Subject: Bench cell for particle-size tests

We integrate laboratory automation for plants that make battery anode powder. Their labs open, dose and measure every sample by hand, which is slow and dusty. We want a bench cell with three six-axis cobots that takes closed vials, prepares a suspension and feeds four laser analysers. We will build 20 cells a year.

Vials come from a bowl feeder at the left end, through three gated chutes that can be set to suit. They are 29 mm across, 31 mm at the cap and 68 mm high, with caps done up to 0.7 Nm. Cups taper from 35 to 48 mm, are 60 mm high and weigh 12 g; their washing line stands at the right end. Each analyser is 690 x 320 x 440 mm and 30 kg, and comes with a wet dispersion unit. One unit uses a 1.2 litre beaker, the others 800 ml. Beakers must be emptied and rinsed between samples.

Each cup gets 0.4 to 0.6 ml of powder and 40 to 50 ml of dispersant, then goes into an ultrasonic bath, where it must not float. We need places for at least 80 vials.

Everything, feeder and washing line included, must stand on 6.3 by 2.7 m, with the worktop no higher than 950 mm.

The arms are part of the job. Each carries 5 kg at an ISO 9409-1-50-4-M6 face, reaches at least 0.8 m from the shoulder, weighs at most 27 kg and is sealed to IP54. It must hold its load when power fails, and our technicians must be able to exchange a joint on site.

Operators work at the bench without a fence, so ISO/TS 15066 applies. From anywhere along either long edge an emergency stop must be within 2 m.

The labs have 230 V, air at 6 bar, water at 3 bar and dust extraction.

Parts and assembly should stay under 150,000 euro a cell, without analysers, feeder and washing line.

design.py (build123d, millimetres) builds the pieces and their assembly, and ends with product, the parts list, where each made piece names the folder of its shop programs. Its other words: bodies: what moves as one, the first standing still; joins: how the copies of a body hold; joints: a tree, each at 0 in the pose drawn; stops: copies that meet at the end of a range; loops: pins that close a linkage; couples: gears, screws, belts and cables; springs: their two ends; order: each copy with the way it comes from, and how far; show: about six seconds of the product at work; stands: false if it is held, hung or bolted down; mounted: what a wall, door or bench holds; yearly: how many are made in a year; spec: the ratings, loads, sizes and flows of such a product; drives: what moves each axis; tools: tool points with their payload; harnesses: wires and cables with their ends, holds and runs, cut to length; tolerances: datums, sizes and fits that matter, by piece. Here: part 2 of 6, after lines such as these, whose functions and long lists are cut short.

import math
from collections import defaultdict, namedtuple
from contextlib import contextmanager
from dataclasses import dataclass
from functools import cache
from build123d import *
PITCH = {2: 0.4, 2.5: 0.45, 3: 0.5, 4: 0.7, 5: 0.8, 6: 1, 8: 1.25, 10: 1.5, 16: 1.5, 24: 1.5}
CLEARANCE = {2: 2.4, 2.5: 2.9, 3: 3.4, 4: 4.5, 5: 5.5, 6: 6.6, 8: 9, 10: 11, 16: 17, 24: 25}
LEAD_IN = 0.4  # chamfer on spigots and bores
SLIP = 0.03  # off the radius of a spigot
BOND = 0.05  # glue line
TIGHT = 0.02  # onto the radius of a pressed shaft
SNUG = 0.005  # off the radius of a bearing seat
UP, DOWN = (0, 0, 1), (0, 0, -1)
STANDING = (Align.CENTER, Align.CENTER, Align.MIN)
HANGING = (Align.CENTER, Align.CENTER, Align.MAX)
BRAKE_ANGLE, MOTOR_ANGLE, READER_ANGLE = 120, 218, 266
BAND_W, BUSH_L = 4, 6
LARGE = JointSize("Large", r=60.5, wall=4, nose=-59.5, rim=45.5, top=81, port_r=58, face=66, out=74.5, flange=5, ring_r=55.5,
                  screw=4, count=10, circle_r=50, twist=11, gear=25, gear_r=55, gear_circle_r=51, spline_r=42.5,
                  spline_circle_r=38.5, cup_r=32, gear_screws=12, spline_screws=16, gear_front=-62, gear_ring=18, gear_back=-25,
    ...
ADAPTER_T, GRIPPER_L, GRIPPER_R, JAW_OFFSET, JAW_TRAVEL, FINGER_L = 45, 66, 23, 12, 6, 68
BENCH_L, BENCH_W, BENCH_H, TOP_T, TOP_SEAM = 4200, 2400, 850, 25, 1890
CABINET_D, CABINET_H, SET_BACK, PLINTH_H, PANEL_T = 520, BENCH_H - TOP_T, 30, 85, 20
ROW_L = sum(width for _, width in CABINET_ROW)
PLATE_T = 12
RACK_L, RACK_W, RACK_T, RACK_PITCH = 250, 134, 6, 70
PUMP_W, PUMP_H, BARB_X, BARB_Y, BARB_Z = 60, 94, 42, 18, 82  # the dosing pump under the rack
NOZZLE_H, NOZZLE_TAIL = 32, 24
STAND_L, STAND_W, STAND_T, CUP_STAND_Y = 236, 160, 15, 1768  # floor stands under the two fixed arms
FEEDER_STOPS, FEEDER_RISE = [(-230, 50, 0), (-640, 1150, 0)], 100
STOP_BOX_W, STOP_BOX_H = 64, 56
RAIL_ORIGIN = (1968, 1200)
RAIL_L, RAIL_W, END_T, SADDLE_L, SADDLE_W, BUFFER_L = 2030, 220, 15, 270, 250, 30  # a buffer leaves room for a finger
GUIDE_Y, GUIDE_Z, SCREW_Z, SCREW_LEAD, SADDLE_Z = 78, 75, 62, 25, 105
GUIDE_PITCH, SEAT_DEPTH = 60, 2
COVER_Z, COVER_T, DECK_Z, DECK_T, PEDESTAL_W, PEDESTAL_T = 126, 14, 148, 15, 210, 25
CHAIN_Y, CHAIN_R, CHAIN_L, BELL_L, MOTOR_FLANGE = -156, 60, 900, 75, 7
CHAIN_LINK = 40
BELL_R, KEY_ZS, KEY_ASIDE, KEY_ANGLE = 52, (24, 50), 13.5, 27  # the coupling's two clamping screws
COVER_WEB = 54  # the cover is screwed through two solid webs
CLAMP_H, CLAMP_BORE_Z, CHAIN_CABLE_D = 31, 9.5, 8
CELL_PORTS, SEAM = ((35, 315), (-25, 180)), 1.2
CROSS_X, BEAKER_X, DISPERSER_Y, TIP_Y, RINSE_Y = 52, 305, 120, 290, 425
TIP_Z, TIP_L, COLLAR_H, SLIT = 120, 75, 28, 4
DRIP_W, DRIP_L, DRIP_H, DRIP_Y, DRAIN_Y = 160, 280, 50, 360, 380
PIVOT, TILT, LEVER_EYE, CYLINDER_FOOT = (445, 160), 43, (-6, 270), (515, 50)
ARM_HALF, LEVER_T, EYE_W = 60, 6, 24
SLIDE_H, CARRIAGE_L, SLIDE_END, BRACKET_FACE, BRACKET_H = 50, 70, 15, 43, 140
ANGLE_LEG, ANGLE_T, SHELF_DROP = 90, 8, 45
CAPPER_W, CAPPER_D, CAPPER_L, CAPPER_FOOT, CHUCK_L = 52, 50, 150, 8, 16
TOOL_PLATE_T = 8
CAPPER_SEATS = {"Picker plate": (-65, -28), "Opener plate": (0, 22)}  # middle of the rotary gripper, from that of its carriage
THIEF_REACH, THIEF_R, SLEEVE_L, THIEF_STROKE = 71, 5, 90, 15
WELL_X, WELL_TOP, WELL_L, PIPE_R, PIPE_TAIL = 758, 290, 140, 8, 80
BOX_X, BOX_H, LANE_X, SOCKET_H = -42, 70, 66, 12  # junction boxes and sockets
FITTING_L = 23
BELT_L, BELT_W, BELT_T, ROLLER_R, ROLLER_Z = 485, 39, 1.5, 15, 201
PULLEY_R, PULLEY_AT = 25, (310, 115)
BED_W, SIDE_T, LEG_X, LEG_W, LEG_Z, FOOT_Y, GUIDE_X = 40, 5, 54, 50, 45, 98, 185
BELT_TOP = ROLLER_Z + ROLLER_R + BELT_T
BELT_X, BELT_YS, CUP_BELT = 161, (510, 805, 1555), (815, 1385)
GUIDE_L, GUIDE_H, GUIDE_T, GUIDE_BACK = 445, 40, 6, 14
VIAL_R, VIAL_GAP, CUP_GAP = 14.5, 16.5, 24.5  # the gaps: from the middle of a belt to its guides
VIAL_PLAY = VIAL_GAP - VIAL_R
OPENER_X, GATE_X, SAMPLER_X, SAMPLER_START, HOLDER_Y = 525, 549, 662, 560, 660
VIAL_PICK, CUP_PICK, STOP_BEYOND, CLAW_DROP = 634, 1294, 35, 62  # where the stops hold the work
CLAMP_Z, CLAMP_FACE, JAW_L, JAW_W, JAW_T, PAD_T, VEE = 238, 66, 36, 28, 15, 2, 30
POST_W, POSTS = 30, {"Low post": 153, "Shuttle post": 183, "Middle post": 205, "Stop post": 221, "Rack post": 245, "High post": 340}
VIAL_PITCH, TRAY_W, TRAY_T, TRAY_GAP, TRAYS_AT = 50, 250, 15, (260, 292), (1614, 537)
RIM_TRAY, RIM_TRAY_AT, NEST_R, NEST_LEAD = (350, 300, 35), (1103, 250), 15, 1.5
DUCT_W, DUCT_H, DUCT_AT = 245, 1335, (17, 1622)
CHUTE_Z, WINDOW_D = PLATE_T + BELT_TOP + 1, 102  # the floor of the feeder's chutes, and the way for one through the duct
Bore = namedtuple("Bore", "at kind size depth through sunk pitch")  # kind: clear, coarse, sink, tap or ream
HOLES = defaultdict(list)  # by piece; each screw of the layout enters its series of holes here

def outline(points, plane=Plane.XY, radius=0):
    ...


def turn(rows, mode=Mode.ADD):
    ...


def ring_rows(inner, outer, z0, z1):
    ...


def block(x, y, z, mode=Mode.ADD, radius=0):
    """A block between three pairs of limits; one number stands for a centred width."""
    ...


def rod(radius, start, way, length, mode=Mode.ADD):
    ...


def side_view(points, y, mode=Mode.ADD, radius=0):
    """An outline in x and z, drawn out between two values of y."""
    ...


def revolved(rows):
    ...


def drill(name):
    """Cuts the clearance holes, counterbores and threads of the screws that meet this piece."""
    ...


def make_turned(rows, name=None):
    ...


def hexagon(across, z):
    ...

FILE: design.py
def cover_ring_rows(j):
    """With the band parked on the barrel, it slides back on its seat and opens a slit of 4.3 for the spanner."""
    start, end, bore = j.flange - j.out + 0.3, j.nose - BAND_W, j.seat_r - 0.04
    return [(bore, start), (j.port_r + 0.5, start, 0.3), (j.port_r + 0.5, end), (bore, end, 0.3)]


def make_shaft_seal(j):
    z, r = j.gear_back, j.shaft_r
    return make_turned([(r - 0.1, z + 1), (r + 1, z + 0.5), (r + 1.5, z + 2.8), (r + 2.5, z + 2.8), (r + 2.5, z), (r + 3.55, z), (r + 3.55, z + 4), (r + 0.6, z + 4)])


def make_inner_seal(j):
    """It keeps the gear's grease out of the hollow shaft, and so off the brake and the encoders."""
    z, top, r, seat = j.seal, j.seal + j.seal_w, j.track_r, j.seal_r + BOND
    return make_turned([(r - 0.1, top - 1), (r + 0.6, z), (seat, z), (seat, top), (r + 2, top), (r + 2, z + 1), (r + 1.3, z + 1), (r + 0.9, top - 0.5)])


def polar(radius, angle):
    return radius * math.cos(math.radians(angle)), radius * math.sin(math.radians(angle))


def board_sockets(j):
    """Middles of the connectors on a drive board: power and CAN toward port and shaft, motor, brake, encoders."""
    more = 8 * (j is LARGE)
    return {"J1": (j.board_r - 21.5 - more, -3), "J2": (-j.tube_r - 15.5 - more, 0), "J3": (j.board_r - 16 - more / 2, 8),
            "J4": (2, j.tube_r + 10 + more / 2), "J5": polar(j.board_r - 15 - more, MOTOR_ANGLE),
            "J6": polar(j.board_r - 12 - more / 2, BRAKE_ANGLE), "J7": polar(j.board_r - 12 - more / 2, READER_ANGLE)}


TOOL_SOCKETS = {"J1": (0, -4), "J2": (0, 4), "J3": (-13, -1)}


# ---------------------------------------------------------------- bench and what stands by it
def make_block(name, x, y, z, radius=0):
    with BuildPart() as part:
        block(x, y, z, radius=radius)
        drill(name)
    return part.part


def make_profile(name, points, voids, length):
    """An extrusion along z."""
    with BuildPart() as part:
        extrude(outline(points), length, dir=UP)
        for void in voids:
            extrude(outline(void), length, dir=UP, mode=Mode.SUBTRACT)
        drill(name)
    return part.part


def oblong(x0, x1, y0, y1):
    return [(x0, y0), (x1, y0), (x1, y1), (x0, y1)]


# The top is four slabs that fit the router
WORKTOPS = {f"Worktop {row} {side}": (x, y) for row, y in (("front", (0, BENCH_W / 2)), ("rear", (BENCH_W / 2, BENCH_W)))
            for side, x in (("left", (0, TOP_SEAM)), ("right", (TOP_SEAM, BENCH_L)))}


def service_notch(width):
    # The way for cables and hoses into the space between the two rows
    block((width - 140, width - 40), (CABINET_D - 2 * PANEL_T, CABINET_D), (CABINET_H - 60, CABINET_H), Mode.SUBTRACT)


def make_cabinet(width, doors):
    """A steel laboratory cabinet with a drawer over its doors; without doors, an open bay."""
    inside = (PANEL_T, width - PANEL_T)
    with BuildPart() as part:
        block((0, width), (0, CABINET_D), (PLINTH_H, CABINET_H))
        block((0, width), (30, CABINET_D), (0, PLINTH_H))
        block(inside, (PANEL_T, CABINET_D - PANEL_T), (PLINTH_H + PANEL_T, CABINET_H), Mode.SUBTRACT)
        if not doors:
            block(inside, (0, PANEL_T), (PLINTH_H + PANEL_T, CABINET_H - 30), Mode.SUBTRACT)
        leaf = (width - 2 * PANEL_T) / max(doors, 1)
        fronts = [(inside, (635, 803))] * bool(doors) + [((PANEL_T + k * leaf, PANEL_T + (k + 1) * leaf), (105, 612)) for k in range(doors)]
        for (x0, x1), (z0, z1) in fronts:
            block((x0, x1), (0, 16), (z0, z1), Mode.SUBTRACT)
            block((x0 + 2, x1 - 2), (0, 16), (z0 + 2, z1 - 2))
            extrude(outline([(0, z1 - 12), (14, z1 - 12), (0, z1 - 45)], Plane.YZ.offset(x0)), x1 - x0, dir=(1, 0, 0), mode=Mode.SUBTRACT)
        service_notch(width)
        drill(None if doors else "Computer bay")
    return part.part


def make_knee_frame(width, shelf):
    with BuildPart() as part:
        block((0, width), (0, CABINET_D), (CABINET_H - (138 if shelf else 70), CABINET_H))
        block((0, width), (CABINET_D - 2 * PANEL_T, CABINET_D), (0, CABINET_H))
        block((8, width - 8), (PANEL_T, CABINET_D - 2 * PANEL_T), (CABINET_H - 70, CABINET_H), Mode.SUBTRACT)
        if shelf:
            block((8, width - 8), (0, PANEL_T), (CABINET_H - 70, CABINET_H - 30), Mode.SUBTRACT)
        service_notch(width)
    return part.part


def make_service_frame():
    depth = BENCH_W - 2 * (SET_BACK + CABINET_D)  # between the two rows
    with BuildPart() as part:
        with GridLocations((ROW_L - PANEL_T) / 3, 0, 4, 1):
            Box(PANEL_T, depth, CABINET_H, align=STANDING)
        for side in (1, -1):
            block(ROW_L, (side * 100, side * 500), (300, CABINET_H - 120), Mode.SUBTRACT)  # the services run along here
        block(ROW_L, 60, (CABINET_H - 80, CABINET_H))
        block((RAIL_ORIGIN[0] - BENCH_L / 2, ROW_L / 2), 110, (CABINET_H - 80, CABINET_H))  # the rail is bolted to this
        drill("Service frame")
    return part.part


def make_arm_stand():
    with BuildPart() as part:
        for z in (0, CABINET_H - STAND_T):
            block(STAND_L, STAND_W, (z, z + STAND_T), radius=10)
        turn(ring_rows(54, 60, STAND_T, CABINET_H - STAND_T))
        drill("Arm stand")
    return part.part


def make_stop_button():
    """Its box stands on z = 0, on two lugs."""
    with BuildPart() as part:
        block(STOP_BOX_W, STOP_BOX_W, (0, STOP_BOX_H), radius=6)
        block(STOP_BOX_W + 26, 20, (0, 4), radius=3)
        rod(11, (0, 0, STOP_BOX_H), DOWN, 10, Mode.SUBTRACT)
        drill("Stop button")
    return part.part


def make_stop_mushroom():
    with BuildPart() as part:
        turn([(0, -10), (11, -10), (11, 18), (20, 18), (20, 30), (0, 30)])
        fillet(part.edges().sort_by(Axis.Z)[-1], 6)
    return part.part


def make_computer():
    with BuildPart() as part:
        block(200, (0, 440), (0, 470), radius=28)
        fillet(part.edges().group_by(Axis.Z)[-1], 18)
        for z in (405, 358):
            block(150, (0, 6), (z - 20, z + 20), Mode.SUBTRACT)
            block(144, (2, 6), (z - 17, z + 8))
        for z in (300, 255):
            block(200, (0, 3), (z, z + 3), Mode.SUBTRACT)
        rod(75, (0, 0, 175), (0, 1, 0), 4, Mode.SUBTRACT)
        rod(66, (0, 0, 183), (0, 1, 0), 4)
        rod(20, (0, 0, 160), (0, 1, 0), 3, Mode.SUBTRACT)
    return part.part


def make_keyboard():
    with BuildPart() as part:
        block(440, 140, (0, 18), radius=8)
        with Locations((0, 0, 18)), GridLocations(30, 40, 14, 3):
            Box(26, 34, 7, align=STANDING)
    return part.part


def make_mouse():
    with BuildPart() as part:
        block(62, 105, (0, 32), radius=28)
        fillet(part.edges().group_by(Axis.Z)[-1], 20)
    return part.part


def make_feeder():
    """The neighbouring bowl feeder; its three chutes end at the belts, and a gate in each lets out one vial when asked."""
    with BuildPart() as part:
        block((-700, -175), (0, BENCH_W), (0, BENCH_H + FEEDER_RISE))
        floor = BENCH_H + CHUTE_Z
        for y in BELT_YS:
            block((-400, BELT_X - 18), (y - 25, y + 25), (floor - 4, floor + 46))
            block((-400, -340), (y - 25, y + 25), (BENCH_H, floor))
            block((-340, BELT_X), (y - 16.5, y + 16.5), (floor, floor + 46), Mode.SUBTRACT)
            side_view([(BELT_X - 18, floor - 4), (BELT_X - 5, floor - 1), (BELT_X - 5, floor), (BELT_X - 18, floor)], (y - 16.5, y + 16.5))
        with Locations((-440, 1950, BENCH_H + FEEDER_RISE)):
            add(revolved(((0, 0), (190, 0), (190, 50), (240, 70), (240, 150), (228, 150), (228, 110), (190, 110), (190, 80), (0, 95))))
        drill("Vial feeder")
    return part.part


def make_washer():
    with BuildPart() as part:
        block((0, 600), (0, 1500), (0, BENCH_H + 50), radius=10)
        block((120, 480), (700, 1300), (BENCH_H - 150, BENCH_H + 50), Mode.SUBTRACT, 30)
    return part.part


def cover_seam():
    """It runs in an arc across the crown of an analyser's cover, in front of the cell."""
    with BuildPart() as part:
        with BuildSketch(Plane.XY.offset(380)), Locations((0, -50)):
            Circle(125)
            Circle(125 - SEAM, mode=Mode.SUBTRACT)
        extrude(amount=40)
        with BuildSketch(Plane.XZ.offset(50)), Locations((0, 410 - 800)):
            Circle(801)
            Circle(800 - SEAM, mode=Mode.SUBTRACT)
        extrude(amount=150, mode=Mode.INTERSECT)
    return part.part


def make_analyser(top):
    """The optical bench, with a crowned top and flanks that swell toward the cell; top: its cover."""
    with BuildPart() as part:
        with BuildSketch() as plan:
            with BuildLine():
                for side in (1, -1):
                    ThreePointArc((side * 128, -345), (side * 142, 0), (side * 128, 345))
                    Line((-128, side * 345), (128, side * 345))
            make_face()
            fillet(plan.vertices(), 14)
        extrude(amount=420)
        with BuildSketch(Plane.XZ), Locations((0, 410 - 800)):
            Circle(800 if top else 796)
            if top:
                Circle(796, mode=Mode.SUBTRACT)
        extrude(amount=400, both=True, mode=Mode.INTERSECT)
        rod(160, (0, 50, 0), UP, 420, Mode.SUBTRACT)
        block(120, (-120, 220), (406, 407.5) if top else (0, 20))
        if top:
            add(make_analyser(False), mode=Mode.SUBTRACT)
            add(cover_seam(), mode=Mode.SUBTRACT)
        else:
            for end in (1, -1):
                with BuildSketch(Plane.XZ.offset(-345)) as seam:
                    with BuildLine():
                        arc = ThreePointArc((end * 92, 4), (end * 62, 200), (end * 52, 398))
                    SlotArc(arc, SEAM)
                extrude(seam.sketch, SEAM, both=True, mode=Mode.SUBTRACT)
    return part.part


def make_analyser_cell():
    with BuildSketch(Plane.XY.offset(60)) as lid:
        with BuildLine():
            for side in (1, -1):
                ThreePointArc((-170, side * 58), (-40, side * 74), (95, side * 62))
            for x, y in ((-170, 58), (95, 62)):
                Line((x, -y), (x, y))
        make_face()
        offset(amount=-SEAM, mode=Mode.SUBTRACT)
    with BuildPart() as seam:
        extrude(lid.sketch, 380, dir=UP)
        Cylinder(160 - 2 * SEAM, 438 - SEAM, align=STANDING, mode=Mode.SUBTRACT)
    with BuildPart() as part:
        Cylinder(160, 438, align=STANDING)
        fillet(part.edges().sort_by(Axis.Z)[-1], 4)
        add(seam.part, mode=Mode.SUBTRACT)
        block((-170, -148), 122, (60 - SEAM, 60), Mode.SUBTRACT)
        for z in ((0, 20), (405, 409)):
            block(120, 340, z, Mode.SUBTRACT)
        for y, z in CELL_PORTS:
            rod(14, (-150, y, z), (-1, 0, 0), 36)
    return part.part


def make_bath():
    with BuildPart() as part:
        block(345, 250, (0, 350), radius=8)
        block(305, 210, (338, 350), Mode.SUBTRACT, 10)
        with Locations((0, 0, 338)), GridLocations(88, 90, 3, 2):
            Cylinder(26, 40, align=HANGING, mode=Mode.SUBTRACT)
        for side in (1, -1):
            block((side * 156, side * 162), 120, (350, 385))
            block((side * 156, side * 205), 120, (379, 385))
            block((side * 150, side * 199), 108, (350, 385), Mode.SUBTRACT)
        block((172, 195), (-110, -60), (280, 320))
        block((45, 130), (-165, -125), (150, 190))
        rod(18, (88, -145, 190), UP, 25)
        rod(3, (135, 88, 338), UP, 42)  # level probe
    return part.part


VIAL_ROWS = [(0, 0), (VIAL_R, 0), (VIAL_R, 40), (13, 43), (15.5, 43), (15.5, 68, 1), (0, 68)]
OPEN_VIAL_ROWS = [(0, 0), (VIAL_R, 0), (VIAL_R, 40), (13, 43), (13, 60), (11.5, 60), (11.5, 2), (0, 2)]
CUP_ROWS = [(0, 0), (17.5, 0), (24, 60), (22.5, 60), (16, 2), (0, 2)]


def beaker_rows(radius, height):
    return [(0, 0), (radius, 0, 4), (radius, height - 4), (radius + 2, height), (radius - 2, height), (radius - 2, 3, 3), (0, 3)]


def tray_pockets(count):
    with BuildSketch() as sketch, GridLocations(VIAL_PITCH, VIAL_PITCH if count == 4 else 58, count, count):
        Circle(NEST_R)
    return sketch.sketch


def nest_lead_ins(count, z):
    with Locations(*(Pos(0, 0, z) * Pos(f.center()) for f in tray_pockets(count).faces())):
        Cone(NEST_R - NEST_LEAD, NEST_R + NEST_LEAD, 2 * NEST_LEAD, align=HANGING, mode=Mode.SUBTRACT)


def tray_grips():
    with BuildSketch() as sketch, GridLocations(RIM_TRAY[0] - 50, 0, 2, 1):
        RectangleRounded(26, RIM_TRAY[1] - 24, 8)
    return sketch.sketch


def make_vial_tray():
    with BuildPart() as part:
        block(TRAY_W, TRAY_W, (0, TRAY_T), radius=2)
        extrude(Pos(0, 0, TRAY_T) * tray_pockets(4), -10, mode=Mode.SUBTRACT)
        nest_lead_ins(4, TRAY_T)
        drill("Vial tray")
    return part.part


def make_rimmed_tray():
    length, width, height = RIM_TRAY
    with BuildPart() as part:
        block(length, width, (0, height), radius=6)
        block(length - 24, width - 24, (height - 8, height), Mode.SUBTRACT, 8)
        extrude(tray_grips(), height, mode=Mode.SUBTRACT)
        extrude(Pos(0, 0, 4) * tray_pockets(5), height, mode=Mode.SUBTRACT)
        nest_lead_ins(5, height - 8)
        drill("Rimmed tray")
    return part.part


WINDOW_AT = (BELT_YS[2] - DUCT_AT[1], CHUTE_Z + 20)


def make_duct():
    """It draws the dust off the third belt by the window that the chute comes through."""
    with BuildPart() as part:
        block(DUCT_W, DUCT_W, (0, DUCT_H), radius=4)
        block(DUCT_W - 6, DUCT_W - 6, (0, DUCT_H), Mode.SUBTRACT, 1)
        rod(WINDOW_D / 2, (-DUCT_W, *WINDOW_AT), (1, 0, 0), 2 * DUCT_W, Mode.SUBTRACT)
    return part.part


# ---------------------------------------------------------------- rail
def mirrored(points):
    return points + [(-x, y) for x, y in points[::-1]]


LEDGE_Z = GUIDE_Z + SEAT_DEPTH
RAIL_BED_POINTS = mirrored([(RAIL_W / 2, 0), (RAIL_W / 2, SADDLE_Z - 3), (RAIL_W / 2 - 5, SADDLE_Z - 3), (RAIL_W / 2 - 5, LEDGE_Z), (55, LEDGE_Z), (55, 10)])
RAIL_BED_VOIDS = [oblong(side * 62, side * 103, 12, GUIDE_Z - 12) for side in (1, -1)]
# Milled in one holding. The rear guide lies against its shoulder; the front one is set parallel to it
GUIDE_SEATS = [(GUIDE_Y - 12, GUIDE_Y + 10), (-GUIDE_Y - 11, 11 - GUIDE_Y)]
RAIL_COVER_POINTS = oblong(-RAIL_W / 2, RAIL_W / 2, 0, COVER_T)
RAIL_COVER_VOIDS = [oblong(x - 22.5, x + 22.5, 3, COVER_T - 3) for web in (-COVER_WEB, COVER_WEB) for x in (web - 28, web + 28)]


def make_rail_bed():
    with BuildPart() as part:
        add(make_profile("Rail bed", RAIL_BED_POINTS, RAIL_BED_VOIDS, RAIL_L))
        for seat in GUIDE_SEATS:
            block(seat, (GUIDE_Z, LEDGE_Z), (0, RAIL_L), Mode.SUBTRACT)
    return part.part


def make_rail_end(name):
    """Its outer face is z = 0. The bell clamps the pair of bearings at the motor; the other floats, with 2 of room for heat and length."""
    with BuildPart() as part:
        block(RAIL_W, (0, COVER_Z), (0, END_T))
        rod(15, (0, SCREW_Z, 0), UP, END_T, Mode.SUBTRACT)
        if name == "Rail motor end":
            rod(17.5 - SNUG, (0, SCREW_Z, 0), UP, 11, Mode.SUBTRACT)  # bearing 7202
        else:
            rod(17.5 + SNUG, (0, SCREW_Z, END_T), DOWN, 13, Mode.SUBTRACT)
        drill(name)
    return part.part


GUIDE_POINTS = mirrored([(10, 0), (10, 7), (7.5, 9), (7.5, 11), (10, 13), (10, 17.5)])  # size 20 profile rail


def make_guide_block():
    with BuildPart() as part:
        block(44, (4.5, SADDLE_Z - GUIDE_Z), 76)
        extrude(outline([(x + math.copysign(SLIP, x), y + SLIP * (y > 15)) for x, y in GUIDE_POINTS]), 40, both=True, mode=Mode.SUBTRACT)
        drill("Guide block")
    return part.part


BALL_SCREW_ROWS = [(0, -11), (7.5 + SNUG, -11), (7.5 + SNUG, 0), (10, 0), (12.5, 5), (12.5, RAIL_L - 5), (10, RAIL_L), (10, RAIL_L + 4),
                   (7.5 + SNUG, RAIL_L + 4), (7.5 + SNUG, RAIL_L + 24), (7.5, RAIL_L + 24), (7.5, RAIL_L + 32), (6, RAIL_L + 32),
                   (6, RAIL_L + 47), (0, RAIL_L + 47)]
BALL_NUT_ROWS = [(12.55, -12), (32, -12), (32, 0), (20 - SLIP, 0), (20 - SLIP, 50), (12.55, 50)]
BELL_SHIM_T = 0.5  # chosen so that the bell nips the outer rings of the pair as it seats
BELL_SEAT = 11 + BELL_SHIM_T
# For a bearing 7202 at one end, and the 70 pilot of an 80 frame servo at the other
BELL_ROWS = [(17.5 + SNUG, 0, LEAD_IN), (BELL_R - 2, 0, 1), (BELL_R - 2, BELL_L - 18), (BELL_R, BELL_L - 18), (BELL_R, BELL_L, 1),
             (35, BELL_L, LEAD_IN), (35, BELL_L - 4), (24, BELL_L - 4), (24, 15), (15, 15), (15, BELL_SEAT), (17.5 + SNUG, BELL_SEAT)]


def key_spots(reach):
    return [Rot(0, 0, KEY_ANGLE) * frame((reach, KEY_ASIDE, z), (1, 0, 0)) for z in KEY_ZS]


def make_coupling():
    with BuildPart() as part:
        turn([(5.99, 18), (20, 18), (20, 31), (18, 31), (18, 43), (20, 43), (20, 56), (9.49, 56), (9.49, 36), (5.99, 36)])
        with Locations(*key_spots(8)):
            Cylinder(4, 12, align=STANDING, mode=Mode.SUBTRACT)
    return part.part


def make_lock_nut():
    with BuildPart() as part:
        turn([(7.5, 0), (12.5, 0, 2), (12.5, 5), (7.5, 5)])  # DIN 981 KM2
        with PolarLocations(12.5, 4):
            Box(4, 4, 10, mode=Mode.SUBTRACT)
    return part.part


def make_bulkhead(size, inside, across, height, outside=0, bore=0):
    """A threaded body under a hexagon that stands on z = 0: a sensor, a drain, a nozzle."""
    with BuildPart() as part:
        rod(size / 2, (0, 0, -inside), UP, inside + outside)
        extrude(hexagon(across, 0), height)
        if bore:
            Hole(bore / 2)
    return part.part


def make_nut_bracket():
    with BuildPart() as part:
        block(70, (-35, SADDLE_Z - SCREW_Z), (0, 25))
        rod(20, (0, 0, 0), UP, 25, Mode.SUBTRACT)
        drill("Nut bracket")
    return part.part


def make_motor(name, width, length, can_r, can_l, shaft_r, pilot_r, notch=27):
    """A square flange at z = 0 with the body behind it."""
    with BuildPart() as part:
        block(width, width, (0, length), radius=4)
        with Locations((0, 0, MOTOR_FLANGE)), GridLocations(width, width, 2, 2):
            Box(notch, notch, length, align=STANDING, mode=Mode.SUBTRACT)
        turn([(0, -3), (pilot_r, -3), (pilot_r, length), (can_r, length), (can_r, length + can_l, 3), (12, length + can_l),
              (12, length + can_l + 6), (0, length + can_l + 6)])
        turn([(0, -3), (shaft_r + SLIP, -3), (shaft_r + SLIP, 9.95), (15.1, 9.95), (15.1, 40.05), (0, 40.05)], Mode.SUBTRACT)
        drill(name)
    return part.part


def motor_shaft_rows(radius, length):
    return [(0, -length), (radius, -length, LEAD_IN), (radius, 10), (15, 10), (15, 40), (0, 40)]


def make_chain():
    """Side bands and outer bars of the energy chain; its bend is centred at the origin."""
    with BuildPart() as part:
        with BuildSketch(Plane.XZ):
            with Locations((CHAIN_L / 2, 0)):
                SlotCenterToCenter(CHAIN_L, 2 * CHAIN_R + 28)
                SlotCenterToCenter(CHAIN_L, 2 * CHAIN_R - 28, mode=Mode.SUBTRACT)
        extrude(amount=28, both=True)
        block((65, 2 * CHAIN_L), 60, (0, 100), Mode.SUBTRACT)
        block((CHAIN_L, 2 * CHAIN_L), 60, 200, Mode.SUBTRACT)
        block((-100, CHAIN_L), 44, 200, Mode.SUBTRACT)
        links = range(CHAIN_LINK // 2, CHAIN_L, CHAIN_LINK)
        with Locations(*(Pos(x, 0, -CHAIN_R - 14) for x in links), *(Rot(0, a, 0) * Pos(0, 0, -CHAIN_R - 13) for a in range(18, 180, 36)),
                       Pos(40, 0, CHAIN_R + 9)):
            Box(14, 46, 5, align=STANDING)
        seams = [Pos(x - CHAIN_LINK / 2, 0, -CHAIN_R) for x in links] + [Rot(0, a, 0) * Pos(0, 0, -CHAIN_R) for a in range(36, 181, 36)]
        with Locations(*seams), GridLocations(0, 56, 1, 2):
            Box(1, 2, 30, mode=Mode.SUBTRACT)
        drill("Energy chain")
    return part.part


def make_chain_end():
    with BuildPart() as part:
        block(16, 56, (0, CLAMP_H))
        rod(CHAIN_CABLE_D / 2, (-8, 0, CLAMP_BORE_Z), (1, 0, 0), 16, Mode.SUBTRACT)
        drill("Chain end")
    return part.part


def make_panel_socket(size):
    """A round socket with an M16 x 1.5 thread, by which a cable from the control cabinet comes up through the worktop."""
    with BuildPart() as part:
        turn([(0, -10), (8, -10), (8, 3), (size / 2, 3), (size / 2, SOCKET_H), (0, SOCKET_H)])
        extrude(hexagon(19, 0), 3)
    return part.part


def angle_points(leg, other, thickness):
    return [(0, 0), (leg, 0), (leg, thickness), (thickness, thickness), (thickness, other), (0, other)]


CHAIN_TRAY_POINTS = mirrored([(37.5, 0), (37.5, 45), (34.5, 45), (34.5, 3)])


# ---------------------------------------------------------------- slides and what they carry
def slide_length(s):
    return s.stroke + CARRIAGE_L + 2 * SLIDE_END


def make_slide(s):
    """It lies on z = 0 and runs along y; the drive is at the far end."""
    length = slide_length(s)
    with BuildPart() as part:
        block(64, (0, length), (0, 6))
        block(44, (0, length), (0, 38))
        for side in (1, -1):
            block((side * 19, side * 22), (SLIDE_END, length - SLIDE_END), (26, 30), Mode.SUBTRACT)
        for y in (0, length - SLIDE_END):
            block(44, (y, y + SLIDE_END), (38, 46))
            with Locations((0, y + SLIDE_END / 2, 46)), GridLocations(26, 0, 2, 1):
                Cylinder(2.5, 1, align=HANGING, mode=Mode.SUBTRACT)  # screws of the sealing strip
        with Locations(Plane.XZ), Locations((0, 22)), GridLocations(32, 24, 2, 2):
            Cylinder(3, 3, mode=Mode.SUBTRACT)  # screws of the end cap
        with Locations((0, length / 2, 38)), GridLocations(30, 0, 2, 1):
            Box(1, length - 2 * SLIDE_END, 1, mode=Mode.SUBTRACT)  # edges of the sealing strip
        drill(s.name)
    return part.part


def make_carriage(s):
    with BuildPart() as part:
        block(52, CARRIAGE_L, (26.05, SLIDE_H))
        block(44.1, CARRIAGE_L, (29.95, 38.05), Mode.SUBTRACT)
        block(38.1, CARRIAGE_L, (26, 30), Mode.SUBTRACT)
        drill(f"{s.name} carriage")
    return part.part


def make_slide_head(s):
    """The belt housing, angle gearhead or coupling housing."""
    return {"folded": lambda: make_block(None, 108, (0, 32), (0, 49), 6), "angled": lambda: make_block(None, 56, (0, 60), (-6, 46), 5),
            "straight": lambda: make_block(None, 44, (0, 40), (0, 44), 3)}[s.drive]()


def make_slide_servo():
    with BuildPart() as part:
        block(42, 42, (0, 92), radius=6)
        for z in (10, 62):  # seams of the front shield and of the encoder's cover
            block(44, 44, (z, z + SEAM), Mode.SUBTRACT)
            block(41, 41, (z, z + SEAM), radius=5.5)
        with Locations((0, 0, 92)), GridLocations(30, 30, 2, 2):
            Cylinder(2.5, 2, align=HANGING, mode=Mode.SUBTRACT)  # screws of the cover
        for z in (40, 68):
            block(18, (21, 29), (z, z + 16))
    return part.part


BRACKET_POINTS = [(-30, 0), (BRACKET_FACE, 0), (BRACKET_FACE, BRACKET_H), (BRACKET_FACE - 12, BRACKET_H), (-30, 12)]


def make_slide_bracket():
    """A gusseted angle for a carriage; its wall looks along +x."""
    with BuildPart() as part:
        side_view(BRACKET_POINTS, (-33, 33))
        for side in (1, -1):
            block((-31, BRACKET_FACE - 12), (side * 5, side * 33), (12, BRACKET_H), Mode.SUBTRACT)
        fillet([e for e in part.edges().filter_by(Axis.Y) if (e.center().X, e.center().Z) == (BRACKET_FACE - 12, 12)], 7.5)
        drill("Slide bracket")
    return part.part


def grooved(width):
    """A square profile with two grooves in each face."""
    h, a, b = width / 2, 0.2 * width, 0.34 * width
    side = [(h, -h), (h, -b), (h - 3, -b), (h - 3, -a), (h, -a), (h, a), (h - 3, a), (h - 3, b), (h, b)]
    return side + [(-y, x) for x, y in side] + [(-x, -y) for x, y in side] + [(y, -x) for x, y in side]


def make_post_foot():
    with BuildPart() as part:
        side_view(angle_points(20, 28, 4), (-14, 14))
        drill("Post foot")
    return part.part

def make_capper():
    """The case of a rotary gripper. It stands on z = 0 and its chuck looks along -y."""
    axis = Plane((0, -CAPPER_L / 2, CAPPER_FOOT + CAPPER_D / 2), z_dir=(0, 1, 0))
    with BuildPart() as part:
        side_view(oblong(-CAPPER_W / 2, CAPPER_W / 2, CAPPER_FOOT, CAPPER_FOOT + CAPPER_D), (-CAPPER_L / 2, CAPPER_L / 2), radius=3)
        block(CAPPER_W, (15, 16), (CAPPER_FOOT + CAPPER_D - 1, CAPPER_FOOT + CAPPER_D), Mode.SUBTRACT)  # seam of the motor's cover
        with Locations((0, -58, CAPPER_FOOT + CAPPER_D)), GridLocations(30, 0, 2, 1):
            Cylinder(2.5, 2, align=HANGING, mode=Mode.SUBTRACT)
        block(CAPPER_W + 20, 64, (0, CAPPER_FOOT), radius=3)
        with Locations(axis):
            add(revolved(((0, 0), (10.05, 0), (10.05, 9.95), (15.05, 9.95), (15.05, 30.05), (0, 30.05))), mode=Mode.SUBTRACT)
        drill("Rotary gripper")
    return part.part


def make_capper_plate(name):
    (x, y), half = CAPPER_SEATS[name], CAPPER_W / 2 + 11
    return make_block(name, (x - half, half), (min(y - 32, -30), max(y + 32, 30)), (0, TOOL_PLATE_T), 3)


def make_chuck():
    """Its face is z = 0."""
    with BuildPart() as part:
        turn([(0, -CHUCK_L - 30), (15, -CHUCK_L - 30), (15, -CHUCK_L - 10), (10, -CHUCK_L - 10), (10, 0.5 - CHUCK_L), (GRIPPER_R, 0.5 - CHUCK_L),
              (GRIPPER_R, 0, 1), (0, 0)])
        block(2 * JAW_OFFSET + 10, 10.2, (-3, 0), Mode.SUBTRACT)
        block(2 * JAW_OFFSET + 10, 16.2, (-7.1, -2.9), Mode.SUBTRACT)
    return part.part


def make_chuck_jaw():
    """Its vee centres a cap, and its lips have a lead-in."""
    with BuildPart() as part:
        extrude(outline([(3, -10), (14, -10), (14, 10), (3, 10), (9, 0)], Plane.XY.offset(5)), 17, dir=UP)
        with Locations((-JAW_OFFSET, 0, 22)):
            Cone(17, 20, 3, align=HANGING, mode=Mode.SUBTRACT)
        block((-5, 14), 20, (0.5, 5))
        block(10, 10, (-3, 0.5))
        block(10, 16, (-7, -3))
    return part.part


# A sampling thief, from the top of its shelf down. Pushed out in the powder, the groove takes 0.5 ml; drawn into the sleeve, it is
# struck off and shut; pushed out over a cup, the powder runs off its cone
THIEF_MOUTH, ROD_R, GROOVE_R = ANGLE_T + SLEEVE_L, THIEF_R - 0.05, 2.5
GROOVE_TOP = THIEF_MOUTH - THIEF_STROKE
SLEEVE_ROWS = [(THIEF_R, 0), (6.5 + TIGHT, 0, LEAD_IN), (6.5 + TIGHT, ANGLE_T), (7, ANGLE_T), (7, THIEF_MOUTH - 4),
               (THIEF_R + 0.3, THIEF_MOUTH), (THIEF_R, THIEF_MOUTH)]
THIEF_RAM_ROWS = [(0, -26), (6.97, -26), (6.97, -20), (4, -20), (4, 0), (2.5, 0), (2.5, 8), (0, 8)]
# After each dose the thief goes into this well, where the extraction's air strips it clean
WELL_ROWS = [(PIPE_R, 0, LEAD_IN), (17, 0, 1), (17, WELL_L - 8), (20, WELL_L - 8), (20, WELL_L, 1), (PIPE_R, WELL_L, 2)]
PIPE_ROWS = ring_rows(PIPE_R - 2, PIPE_R - BOND, -PIPE_TAIL, WELL_TOP - WELL_L + 30)


def sampling_rod_rows(stock=0):
    r = ROD_R + stock
    return [(0, 0), (r, 0), (r, GROOVE_TOP), (GROOVE_R, GROOVE_TOP), (GROOVE_R, GROOVE_TOP + 6), (r, GROOVE_TOP + 10.5),
            (r, THIEF_MOUTH), (1, THIEF_MOUTH + 6), (0, THIEF_MOUTH + 6)]


def make_thief_drive():
    with BuildPart() as part:
        block(50, 28, (-5, 0), radius=3)
        block(28, 28, (-85, 0), radius=3)
        rod(4.03, (0, 0, 0), DOWN, 5, Mode.SUBTRACT)
        rod(7, (0, 0, -5), DOWN, 6 + THIEF_STROKE, Mode.SUBTRACT)
        drill("Thief drive")
    return part.part


def holder_rows(radius, bore, floor, height):
    return [(0, 0), (radius, 0, 1), (radius, height, 1), (bore, height, NEST_LEAD), (bore, floor), (0, floor)]


CUP_HOLDER_ROWS, VIAL_HOLDER_ROWS = holder_rows(32, 22, 14, 42), holder_rows(29, NEST_R, 18, 37)


def make_guided_cylinder(name):
    with BuildPart() as part:
        block(52, 36, (0, 90), radius=3)
        block(30, 8.1, (0, 10), Mode.SUBTRACT)
        block(36, 20.1, (10, 40), Mode.SUBTRACT)
        drill(name)
    return part.part


def make_guided_rod(name):
    with BuildPart() as part:
        block(35.9, 20, (30, 40))
        block(29.9, 8, (-2, 30))
        block(52, 30, (-12, -2))
        drill(name)
    return part.part


def make_tapper_head():
    with BuildPart() as part:
        block(58, 40, (0, 30), radius=3)
        rod(5, (0, 0, 30), UP, 45)
        drill("Tapper head")
    return part.part


def push_in_rows(line):
    """A push-in socket with its release collar."""
    r = line.d / 2 + 4.5
    return [(r, 0), (r, FITTING_L - 5), (r - 1.5, FITTING_L - 5), (r - 1.5, FITTING_L - 3), (r, FITTING_L - 3), (r, FITTING_L), (0, FITTING_L)]


def make_fitting(line):
    r = line.fitting_thread / 2
    with BuildPart() as part:
        turn([(0, -6), (r, -6), (r, 0), *push_in_rows(line)])
        Hole(line.bore / 2 + 0.5)
    return part.part


def make_union(line):
    """One sealed body through plate and worktop, with a push-in socket at each end."""
    r = line.union_thread / 2
    with BuildPart() as part:
        extrude(hexagon(2 * r + 3, 0), 5)
        turn([(0, -60), (r - 0.6, -60), (r - 0.6, -58), (r - 1.5, -58), (r - 1.5, -56), (r - 0.6, -56), (r - 0.6, -12), (r, -12), (r, 0), *push_in_rows(line)])
        Hole(line.bore / 2 + 0.5)
    return part.part


def make_dosing_pump():
    """It stands on z = 0 with its head up; the two barbs look along +x."""
    with BuildPart() as part:
        block(PUMP_W, PUMP_W + 24, (0, 4), radius=4)
        block(PUMP_W, PUMP_W, (0, PUMP_H - 24), radius=6)
        rod(PUMP_W / 2 - 2, (0, 0, 0), UP, PUMP_H)
        for y in (-BARB_Y, BARB_Y):
            rod(5, (0, y, BARB_Z), (1, 0, 0), BARB_X)
        rod(18 + SLIP, (0, 0, PUMP_H - 22 - SLIP), UP, 20 + 2 * SLIP, Mode.SUBTRACT)
        rod(12 + SLIP, (0, 0, PUMP_H), DOWN, 3, Mode.SUBTRACT)
        drill("Dosing pump")
    return part.part


def make_pump_rotor():
    with BuildPart() as part:
        turn([(0, -22), (18, -22), (18, -2), (12, -2), (12, 0), (0, 0)])
        with PolarLocations(8, 3):
            Cylinder(2, 2, mode=Mode.SUBTRACT)
    return part.part


def make_dosing_nozzle():
    """A gooseneck that stands beside the dosing place, out of the way of thief and fingers, and aims along +x into the cup."""
    with BuildPart() as part:
        add(make_bulkhead(10, 12, 13, 4, 8))
        rod(3, (0, 0, 0), DOWN, NOZZLE_TAIL)
        with BuildLine(Plane.XZ) as neck:
            Line((0, -NOZZLE_TAIL), (0, NOZZLE_H))
            bend = JernArc((0, NOZZLE_H), (0, 1), 10, -135)
            PolarLine(bend @ 1, 6, -45)
        for radius, mode in ((2, Mode.ADD), (1.5, Mode.SUBTRACT)):
            with BuildSketch(Plane.XY.offset(-NOZZLE_TAIL)):
                Circle(radius)
            sweep(path=neck.line, mode=mode)
    return part.part


# ---------------------------------------------------------------- station
def make_tipper():
    with BuildPart() as part:
        block(50, 84, (0, 8), radius=3)
        block(50, 56, (0, TIP_L - 2), radius=4)
        turn([(0, TIP_L - 20.05), (15.05, TIP_L - 20.05), (15.05, TIP_L - 9.95), (10.05, TIP_L - 9.95), (10.05, TIP_L), (0, TIP_L)], Mode.SUBTRACT)
        drill("Tipper")
    return part.part


TIPPER_SHAFT_ROWS = [(0, -20), (15, -20), (15, -10), (10, -10), (10, 0), (5.98, 0), (5.98, 13, LEAD_IN), (0, 13)]
COLLAR_LUG = BEAKER_X - (CROSS_X + BRACKET_FACE + SLIDE_H + 8 + TIP_L)


def collar_outline(radius):
    with BuildSketch() as sketch:
        Circle(radius + 5)
        with Locations((-COLLAR_LUG, 0)):
            Rectangle(COLLAR_LUG + radius + 17, 24, align=(Align.MIN, Align.CENTER))
        fillet([v for v in sketch.vertices() if abs(v.Y) > 1 and abs(math.hypot(v.X, v.Y) - radius - 5) < 0.01], 7.5)
    return sketch.sketch


def make_beaker_collar(name, radius):
    with BuildPart() as part:
        extrude(collar_outline(radius), COLLAR_H / 2, both=True)
        Cylinder(radius, COLLAR_H, mode=Mode.SUBTRACT)
        block((0, radius + 20), SLIT, COLLAR_H, Mode.SUBTRACT)
        drill(name)
    return part.part


def make_disperser():
    """Foot and column of the wet dispersion unit, about the head's pivot."""
    floor = PLATE_T - PIVOT[1]
    with BuildPart() as part:
        block((-212, 45), 150, (floor, floor + 30), radius=30)
        block((-60, 35), 2 * ARM_HALF, (floor, -45), radius=15)
        block(60, 80, (-45, 0))
        rod(35, (0, -40, 0), (0, 1, 0), 80)
        rod(8, (0, -55, 0), (0, 1, 0), 110)
        drill("Disperser")
    return part.part


def head_plan():
    with BuildSketch(Plane.XY.offset(-50)) as sketch, Locations((-70, 0)):
        RectangleRounded(300, 2 * ARM_HALF, 50)
    return sketch.sketch


def head_profile(cover):
    with BuildSketch(Plane.XZ) as sketch:
        with BuildLine():
            ThreePointArc((-225, 152), (-140, 138), (-70, 100))
            if cover:
                ThreePointArc((-225, 158), (-140, 172), (-40, 172))
                Polyline((-40, 172), (0, 100), (-70, 100))
                Line((-225, 152), (-225, 158))
            else:
                Polyline((-225, 152), (-225, 96), (-105, 96), (-105, 64), (-62, 36), (-38, 0))
                ThreePointArc((-38, 0), (0, -38), (38, 0))
                ThreePointArc((38, 0), (28, 55), (0, 100))
                Line((0, 100), (-70, 100))
        make_face()
    return sketch.sketch


def make_disperser_head(cover):
    with BuildPart() as part:
        extrude(head_profile(cover), ARM_HALF + 5, both=True)
        extrude(head_plan(), 250, mode=Mode.INTERSECT)
        if not cover:
            block(160, 80.2, (-40, 36), Mode.SUBTRACT)
            rod(8.05, (0, -55.1, 0), (0, 1, 0), 110.2, Mode.SUBTRACT)
            drill("Disperser head")
    return part.part


def make_stirrer():
    """Pump shaft, sonic probe and the two flow tubes."""
    with BuildPart() as part:
        Cylinder(30, 6, align=HANGING)
        rod(7, (0, 0, 0), DOWN, 120)
        rod(17, (0, 0, -105), DOWN, 20)
        with PolarLocations(19, 3):
            Cylinder(3.5, 128, align=HANGING)
    return part.part


DISH_ROWS = [(0, 0), (60, 0), (68, 12), (62, 12), (56, 4), (0, 4)]
LEVER_POINTS = [(-90, 66), (-15, 66), (-50, 180), (12, 268), (-12, 290), (-110, 205)]
CHEEK_POINTS = [(-78, 72), (14, 35), (14, 150), (24, 195), (-77, 192)]


def make_tilt_plate(name, points):
    with BuildPart() as part:
        side_view(points, (0, LEVER_T), radius=4)
        drill(name)
    return part.part


def lever_eye(angle):
    return (Pos(PIVOT[0], 0, PIVOT[1]) * Rot(0, angle, 0) * Pos(LEVER_EYE[0], 0, LEVER_EYE[1])).position


CYLINDER_LINE = lever_eye(TILT) - Vector(CYLINDER_FOOT[0], 0, CYLINDER_FOOT[1])
CYLINDER_STROKE = (lever_eye(0) - lever_eye(TILT) + CYLINDER_LINE).length - CYLINDER_LINE.length


def eye(z):
    rod(9, (0, -EYE_W / 2, z), (0, 1, 0), EYE_W)
    rod(4.03, (0, -EYE_W / 2, z), (0, 1, 0), EYE_W, Mode.SUBTRACT)


def make_cylinder():
    end = 140 + CYLINDER_STROKE
    with BuildPart() as part:
        turn([(0, 5), (6, 5), (6, 20), (11, 20), (11, 230, 2), (4.03, 230), (4.03, end), (10, end), (10, 130), (0, 130)])
        block((0, 14), 14, (25, 61))
        eye(0)
        drill("Tilt cylinder")
    return part.part


def make_cylinder_rod():
    length = CYLINDER_LINE.length
    with BuildPart() as part:
        turn([(0, 130), (9.97, 130), (9.97, 140), (4, 140), (4, length - 40), (8, length - 40), (8, length - 3), (0, length - 3)])
        eye(length)
    return part.part


def make_pivot_screw():
    shoulder = EYE_W + 0.2
    with BuildPart() as part:
        turn([(0, -6), (3, -6), (3, 0), (4, 0), (4, shoulder), (6.5, shoulder), (6.5, shoulder + 5), (0, shoulder + 5)])
        extrude(hexagon(4, shoulder + 5), -3, mode=Mode.SUBTRACT)
    return part.part


def make_drip_tray():
    with BuildPart() as part:
        block(DRIP_W, DRIP_L, (0, DRIP_H), radius=10.5)
        block(DRIP_W - 6, DRIP_L - 6, (4, DRIP_H), Mode.SUBTRACT, 7.5)
        rod(9, (0, TIP_Y - DRIP_Y, 4), UP, 26)
        drill("Drip tray")
    return part.part


def make_rinsing_nozzle():
    """Its orifice passes 2.1 l/min at 3 bar; the drain takes 9."""
    with BuildPart() as part:
        add(make_bulkhead(10, 90, 14, 8, 16, 1.5))
        rod(2, (0, 0, 13), DOWN, 103, Mode.SUBTRACT)
    return part.part


def make_spray_head():
    with BuildPart() as part:
        block((0, 50), 24, (0, 8))
        rod(15, (0, -14, 0), (0, 1, 0), 28)
        for angle in range(60, 301, 60):
            x, z = polar(1, angle)
            rod(4, (0, 0, 0), (x, 0, z), 24)
            rod(6.5, (23 * x, -16, 23 * z), (0, 1, 0), 32)
        drill("Spray head")
    return part.part


# ---------------------------------------------------------------- conveyor
SNUB_DX, SNUB_Z = PULLEY_R + BELT_T + ROLLER_R, ROLLER_Z - 2 * ROLLER_R - BELT_T
CROWN, RACE_Z = 0.25, 5.5  # the wheels fall away toward their ends, which keeps the belt in the middle
MOTOR_PLATE_T, PLATE_SCREWS = 10, ((-47, 47), (-20, 20))
TAKE_UP = (-4, 12)  # how far the motor's plate slides; down tightens the belt


def crowned(radius, inset):
    return [(radius - CROWN, inset, 0.5), (radius, 13), (radius, BED_W - 13), (radius - CROWN, BED_W - inset, 0.5)]


# Roller and axle each have two seats for bearings 6800
ROLLER_ROWS = [(9.5 - SNUG, 0.5, 0.3), *crowned(ROLLER_R, 0.5), (9.5 - SNUG, BED_W - 0.5, 0.3), (9.5 - SNUG, BED_W - RACE_Z),
               (8, BED_W - RACE_Z), (8, RACE_Z), (9.5 - SNUG, RACE_Z)]
AXLE_ROWS = [(0, 0), (5 + SNUG, 0, LEAD_IN), (5 + SNUG, RACE_Z), (6, RACE_Z), (6, BED_W - RACE_Z), (5 + SNUG, BED_W - RACE_Z),
             (5 + SNUG, BED_W, LEAD_IN), (0, BED_W)]
PULLEY_ROWS = [(6, 1, LEAD_IN), *crowned(PULLEY_R, 1), (6, BED_W - 1, LEAD_IN)]


def make_belt_motor_shaft():
    with BuildPart() as part:
        turn(motor_shaft_rows(6 - SNUG, 45))
        block(12, (-6, -5), (-45, -20), Mode.SUBTRACT)  # flat for the pulley's set screw
    return part.part


def make_belt():
    with BuildPart() as part:
        for grow, mode in ((BELT_T, Mode.ADD), (0, Mode.SUBTRACT)):
            with BuildSketch(Plane.XZ) as loop:
                SlotCenterPoint((BELT_L / 2, ROLLER_Z), (0, ROLLER_Z), 2 * (ROLLER_R + grow))
                with Locations(PULLEY_AT):
                    Circle(PULLEY_R + grow)
                    Rectangle(2 * (PULLEY_R + grow), ROLLER_Z - PULLEY_AT[1], align=(Align.CENTER, Align.MIN))
                fillet([v for v in loop.vertices() if abs(v.X - PULLEY_AT[0]) < 30 and v.Y > SNUB_Z], ROLLER_R + BELT_T - grow)
            extrude(amount=BELT_W / 2, both=True, mode=mode)
    return part.part


def make_conveyor_side(name):
    low, high = ROLLER_Z - 16, ROLLER_Z + 12
    with BuildPart() as part:
        side_view([(-14, high), (-14, low), (122, low), (122, 70), (BELT_L - 122, 70), (BELT_L - 122, low), (BELT_L + 14, low), (BELT_L + 14, high)],
                  (0, SIDE_T), radius=12)
        if name == "Motor side":
            x, z = PULLEY_AT
            side_view(oblong(x - 10, x + 10, z + TAKE_UP[0] - 10, z + TAKE_UP[1] + 10), (0, SIDE_T), Mode.SUBTRACT, 8)
        drill(name)
    return part.part


def take_up_slots():
    with BuildSketch() as sketch:
        with Locations(*grid(Pos(0, -sum(TAKE_UP) / 2), *PLATE_SCREWS)):
            SlotCenterToCenter(TAKE_UP[1] - TAKE_UP[0], CLEARANCE[5], 90)
    return sketch.sketch


def make_motor_plate(slotted=True):
    with BuildPart() as part:
        block(112, 84, (0, MOTOR_PLATE_T), radius=5)
        Hole(16)
        if slotted:
            extrude(take_up_slots(), MOTOR_PLATE_T, mode=Mode.SUBTRACT)
        drill("Motor plate")
    return part.part


SIDE_GUIDE_POINTS = mirrored([(GUIDE_T / 2, 0), *((GUIDE_T / 2 - dx, z + dz) for z in (4, 34) for dx, dz in ((0, 0), (1, 0), (1, 3), (0, 3))),
                              (GUIDE_T / 2, GUIDE_H)])
GUIDE_START = (BELT_L - GUIDE_L) / 2 - GUIDE_BACK


def guide_window():
    """The way through a guide for a clamp's jaw, at either of the two places."""
    start, middle = BELT_X + GUIDE_START, CLAMP_Z - BELT_TOP - 2
    return outline(oblong(middle - 9, middle + 9, OPENER_X - start - 18, GATE_X - start + 18), Plane.YZ, 3.5)


def make_side_guide(name):
    with BuildPart() as part:
        add(make_profile(name, SIDE_GUIDE_POINTS, [], GUIDE_L))
        if name == "Clamp guide":
            extrude(guide_window(), GUIDE_T, both=True, mode=Mode.SUBTRACT)
    return part.part


JAW_APEX = JAW_L - JAW_W / 2 * math.tan(math.radians(VEE))
CLAMP_TRAVEL = CLAMP_FACE - 12 - JAW_APEX + VIAL_PLAY - (VIAL_R + PAD_T) / math.cos(math.radians(VEE))


def make_clamp_jaw():
    with BuildPart() as part:
        extrude(outline([(0, JAW_APEX), *mirrored([(JAW_W / 2, JAW_L), (JAW_W / 2, 8), (26, 8), (26, 0)])]), JAW_T, dir=UP)
        drill("Clamp jaw")
    return part.part


def make_leg_bracket():
    with BuildPart() as part:
        side_view(mirrored([(30, 120), (30, 168), (46, 168), (46, ROLLER_Z + 12)]), (0, SIDE_T), radius=3)
        side_view(oblong(-15, 15, 182, 200), (0, SIDE_T), Mode.SUBTRACT, 3)
        drill("Leg bracket")
    return part.part


LEVELLING_FOOT_ROWS = [(0, 0), (34, 0), (34, 6, 2), (17, 6), (9, 14), (5, 14), (5, LEG_Z + 16), (0, LEG_Z + 16)]


def make_guide_clamp(name, reach):
    """A bracket with two crossed rods; y = 0 is the conveyor's side, and the guide lies reach further in."""
    with BuildPart() as part:
        block(56, (-10, 0), (-12, 6), radius=2)
        block(22, (-32, 0), (-18, 6), radius=4)
        rod(6, (0, -22, -26), UP, 100)
        block(22, (-34, -10), (26, 50), radius=4)
        rod(6, (0, -55, 38), (0, 1, 0), 52 + reach)
        block(50, (reach - 4, reach), (30, 46))
        drill(name)
    return part.part


# Half the width of its mouth, the middle of the work from its post, the radius that it touches, and its height
NESTS = {"Vial stop": (VIAL_GAP, VIAL_PICK - BELT_X - BELT_L - STOP_BEYOND, VIAL_R, 35),
         "Cup stop": (CUP_GAP, CUP_PICK - CUP_BELT[0] - BELT_L - STOP_BEYOND, 19.2, 12)}


def stop_outline(name):
    """A fork over the belt's end. It carries the guides on, and its vee centres the work."""
    gap, middle, radius, _ = NESTS[name]
    apex, tip, half = middle + radius * math.sqrt(2), GUIDE_START + GUIDE_L + 1 - BELT_L - STOP_BEYOND, gap + GUIDE_T
    side = [(apex - gap, gap), (tip, gap), (tip, half), (POST_W / 2, half)]
    with BuildSketch() as sketch:
        add(outline([(apex, 0), *side, *((x, -y) for x, y in side[::-1])]))
        fillet([v for v in sketch.vertices() if tip + 1 < v.X < 0], 5.5)
    return sketch.sketch


def make_stop(name):
    with BuildPart() as part:
        extrude(stop_outline(name), NESTS[name][3], dir=UP)
        drill(name)
    return part.part


def make_cap_sensor():
    with BuildPart() as part:
        block(POST_W, POST_W, (0, 45), radius=2)
        block(14, (-POST_W / 2, 1 - POST_W / 2), (20, 36), Mode.SUBTRACT)  # its window
        drill("Cap sensor")
    return part.part


def make_cup_rack():
    with BuildPart() as part:
        block(RACK_L, RACK_W, (0, RACK_T), radius=5)
        with GridLocations(RACK_PITCH, RACK_PITCH, 3, 2):
            Hole(22)
        drill("Cup rack")
    return part.part


# ---------------------------------------------------------------- the layout: places, screws and order of assembly
PLACES = defaultdict(list)
BODY_OF, FASTENERS = {}, {}
ORDER, JOINS, JOINTS, COUPLES, DRIVES, STOPS, SPRINGS, LOOPS, TOOLS, HARNESSES = ([] for _ in range(10))
BENCHES = [ORDER]  # the last is the list of steps being written
WET = [False]  # the last says whether water reaches what is being laid


def frame(origin, z=UP, x=None):
    return Location(Plane(origin, x_dir=x, z_dir=z))


def point(at, x=0, y=0, z=0):
    return [round(v, 3) for v in (at * Pos(x, y, z)).position]


def way(at, x=0, y=0, z=1):
    return [round(v, 6) for v in ((at * Pos(x, y, z)).position - at.position).normalized()]


def circle(at, radius, count, start=0):
    return [at * Rot(0, 0, start + 360 * k / count) * Pos(radius, 0, 0) for k in range(count)]


def grid(at, xs, ys=(0,)):
    return [at * Pos(x, y, 0) for x in xs for y in ys]


def place(name, at, body="bench"):
    PLACES[name].append(at)
    copy = f"{name}-{len(PLACES[name])}"
    BODY_OF[copy] = body
    return copy


def step(names, source=UP, travel=150, **more):
    BENCHES[-1].append({"put": list(names), "from": list(source), "travel": travel, **more})


def put(name, at, body="bench", source=None, travel=150, **more):
    copy = place(name, at, body)
    step([copy], source or way(at), travel, **more)
    return copy


@contextmanager
def group(name):
    """What is put inside is built aside, and goes in as one."""
    BENCHES.append([])
    yield ["@" + name]
    ORDER.append({"group": name, "steps": BENCHES.pop()})


@contextmanager
def wet_zone():
    """The screws inside are of stainless steel A4."""
    WET.append(True)
    yield
    WET.pop()


def join(kind, first, *others):
    JOINS.extend([other, first, kind] for other in others)


def place_of(copy):
    name, _, number = copy.rpartition("-")
    return PLACES[name][int(number) - 1]


def hole(copy, spot, kind, size, depth, through=True, sunk=0, pitch=None):
    name, at = copy.rpartition("-")[0], place_of(copy).inverse() * spot
    middle = lambda h: (h.at * Pos(0, 0, -h.depth / 2)).position
    new = Bore(frame(point(at), way(at)), kind, size, round(depth, 2), through, sunk, pitch or PITCH.get(size))
    if all((middle(new) - middle(old)).length > 0.05 for old in HOLES[name]):
        HOLES[name].append(new)


def screws(size, length, spots, clamped, into, through=None, sunk=0, standard="ISO4762", tap=True, room=12, aside=0, pushed=None, fit="clear"):
    """Screws at spots on the outer face. clamped: pairs of copy and thickness; through: the wall that is tapped right through.
    pushed: what is moved out of their way meanwhile. Each one that goes into metal gets medium threadlocker."""
    name = {"ISO4762": "Cap screw", "ISO4017": "Hex screw", "ISO10642": "Sunk screw"}[standard] + f" M{size}x{length}"
    steel = {"finish": "blackened steel"}
    if WET[-1]:
        name, steel = f"{name} A4", {"finish": "stainless steel", "material": "stainless steel 316"}
    FASTENERS[name] = {"bought": f"{standard} M{size}x{length}", **steel}
    for spot in spots:
        depth = 0
        for copy, thickness in clamped:
            kind = "sink" if standard == "ISO10642" and not depth else fit
            if copy:
                hole(copy, spot * Pos(0, 0, -depth), kind, size, thickness, sunk=0 if depth else sunk)
            depth += thickness
        if tap:
            hole(into, spot * Pos(0, 0, -depth), "tap", size, through or length + sunk - depth + 1.6 * PITCH[size], bool(through))
    by_way = defaultdict(list)
    for spot in spots:
        copy = place(name, spot * Pos(0, 0, -sunk), BODY_OF[into])
        if aside:  # brought in from the side, under an overhang
            BENCHES[-1].append({"put": [copy], "path": [[v * (length + sunk + 2) for v in way(spot)], [v * aside for v in way(spot, 1, 0, 0)]]})
        else:
            by_way[tuple(way(spot))].append(copy)
    for source, names in by_way.items():
        step(names, source, length + sunk + room, **({"aside": pushed} if pushed else {}))


def set_screw(size, length, spot, into, wall):
    """Through a wall under spot, until its flat point bites."""
    name = f"Set screw M{size}x{length}"
    FASTENERS[name] = {"bought": f"ISO4026 M{size}x{length}", "finish": "blackened steel"}
    hole(into, spot, "tap", size, wall + 1)
    put(name, spot * Pos(0, 0, length - wall), BODY_OF[into], travel=wall + 10)


def dowel(size, length, spot, tight, through=None, **more):
    """A pin that stands half its length out of the face at spot."""
    name = f"Dowel {size}x{length}"
    FASTENERS[name] = {"bought": f"ISO2338 {size}x{length}"}
    hole(tight, spot, "ream", size, through or length / 2 + 0.5, bool(through))
    join("press", tight, put(name, spot * Pos(0, 0, -length / 2), BODY_OF[tight], travel=length, **more))


def joint(name, kind, on, moves, at, axis, limits=None, **more):
    JOINTS.append({"name": name, "type": kind, "on": on, "moves": moves, "at": point(at), "axis": list(axis), **more})
    if limits:
        JOINTS[-1]["range"] = list(limits)


def drive(name, fixed, moving, rated, peak, speed, brake=False):
    DRIVES.append({"joint": name, "by": [fixed, moving], "rated": rated, "peak": peak, "speed": speed, "brake": brake})


def ball_bearing(number, at, inner_body, outer_body, source, travel=80):
    rings = [place(f"Bearing {number} inner", at, inner_body), place(f"Bearing {number} outer", at, outer_body)]
    step(rings, source, travel)
    return rings


# ---------------------------------------------------------------- layout of an arm
Module = namedtuple("Module", "size at group housing ring board posts body grips")


def port_of(j, at):
    return at * frame((j.face, 0, 0), (1, 0, 0), UP)
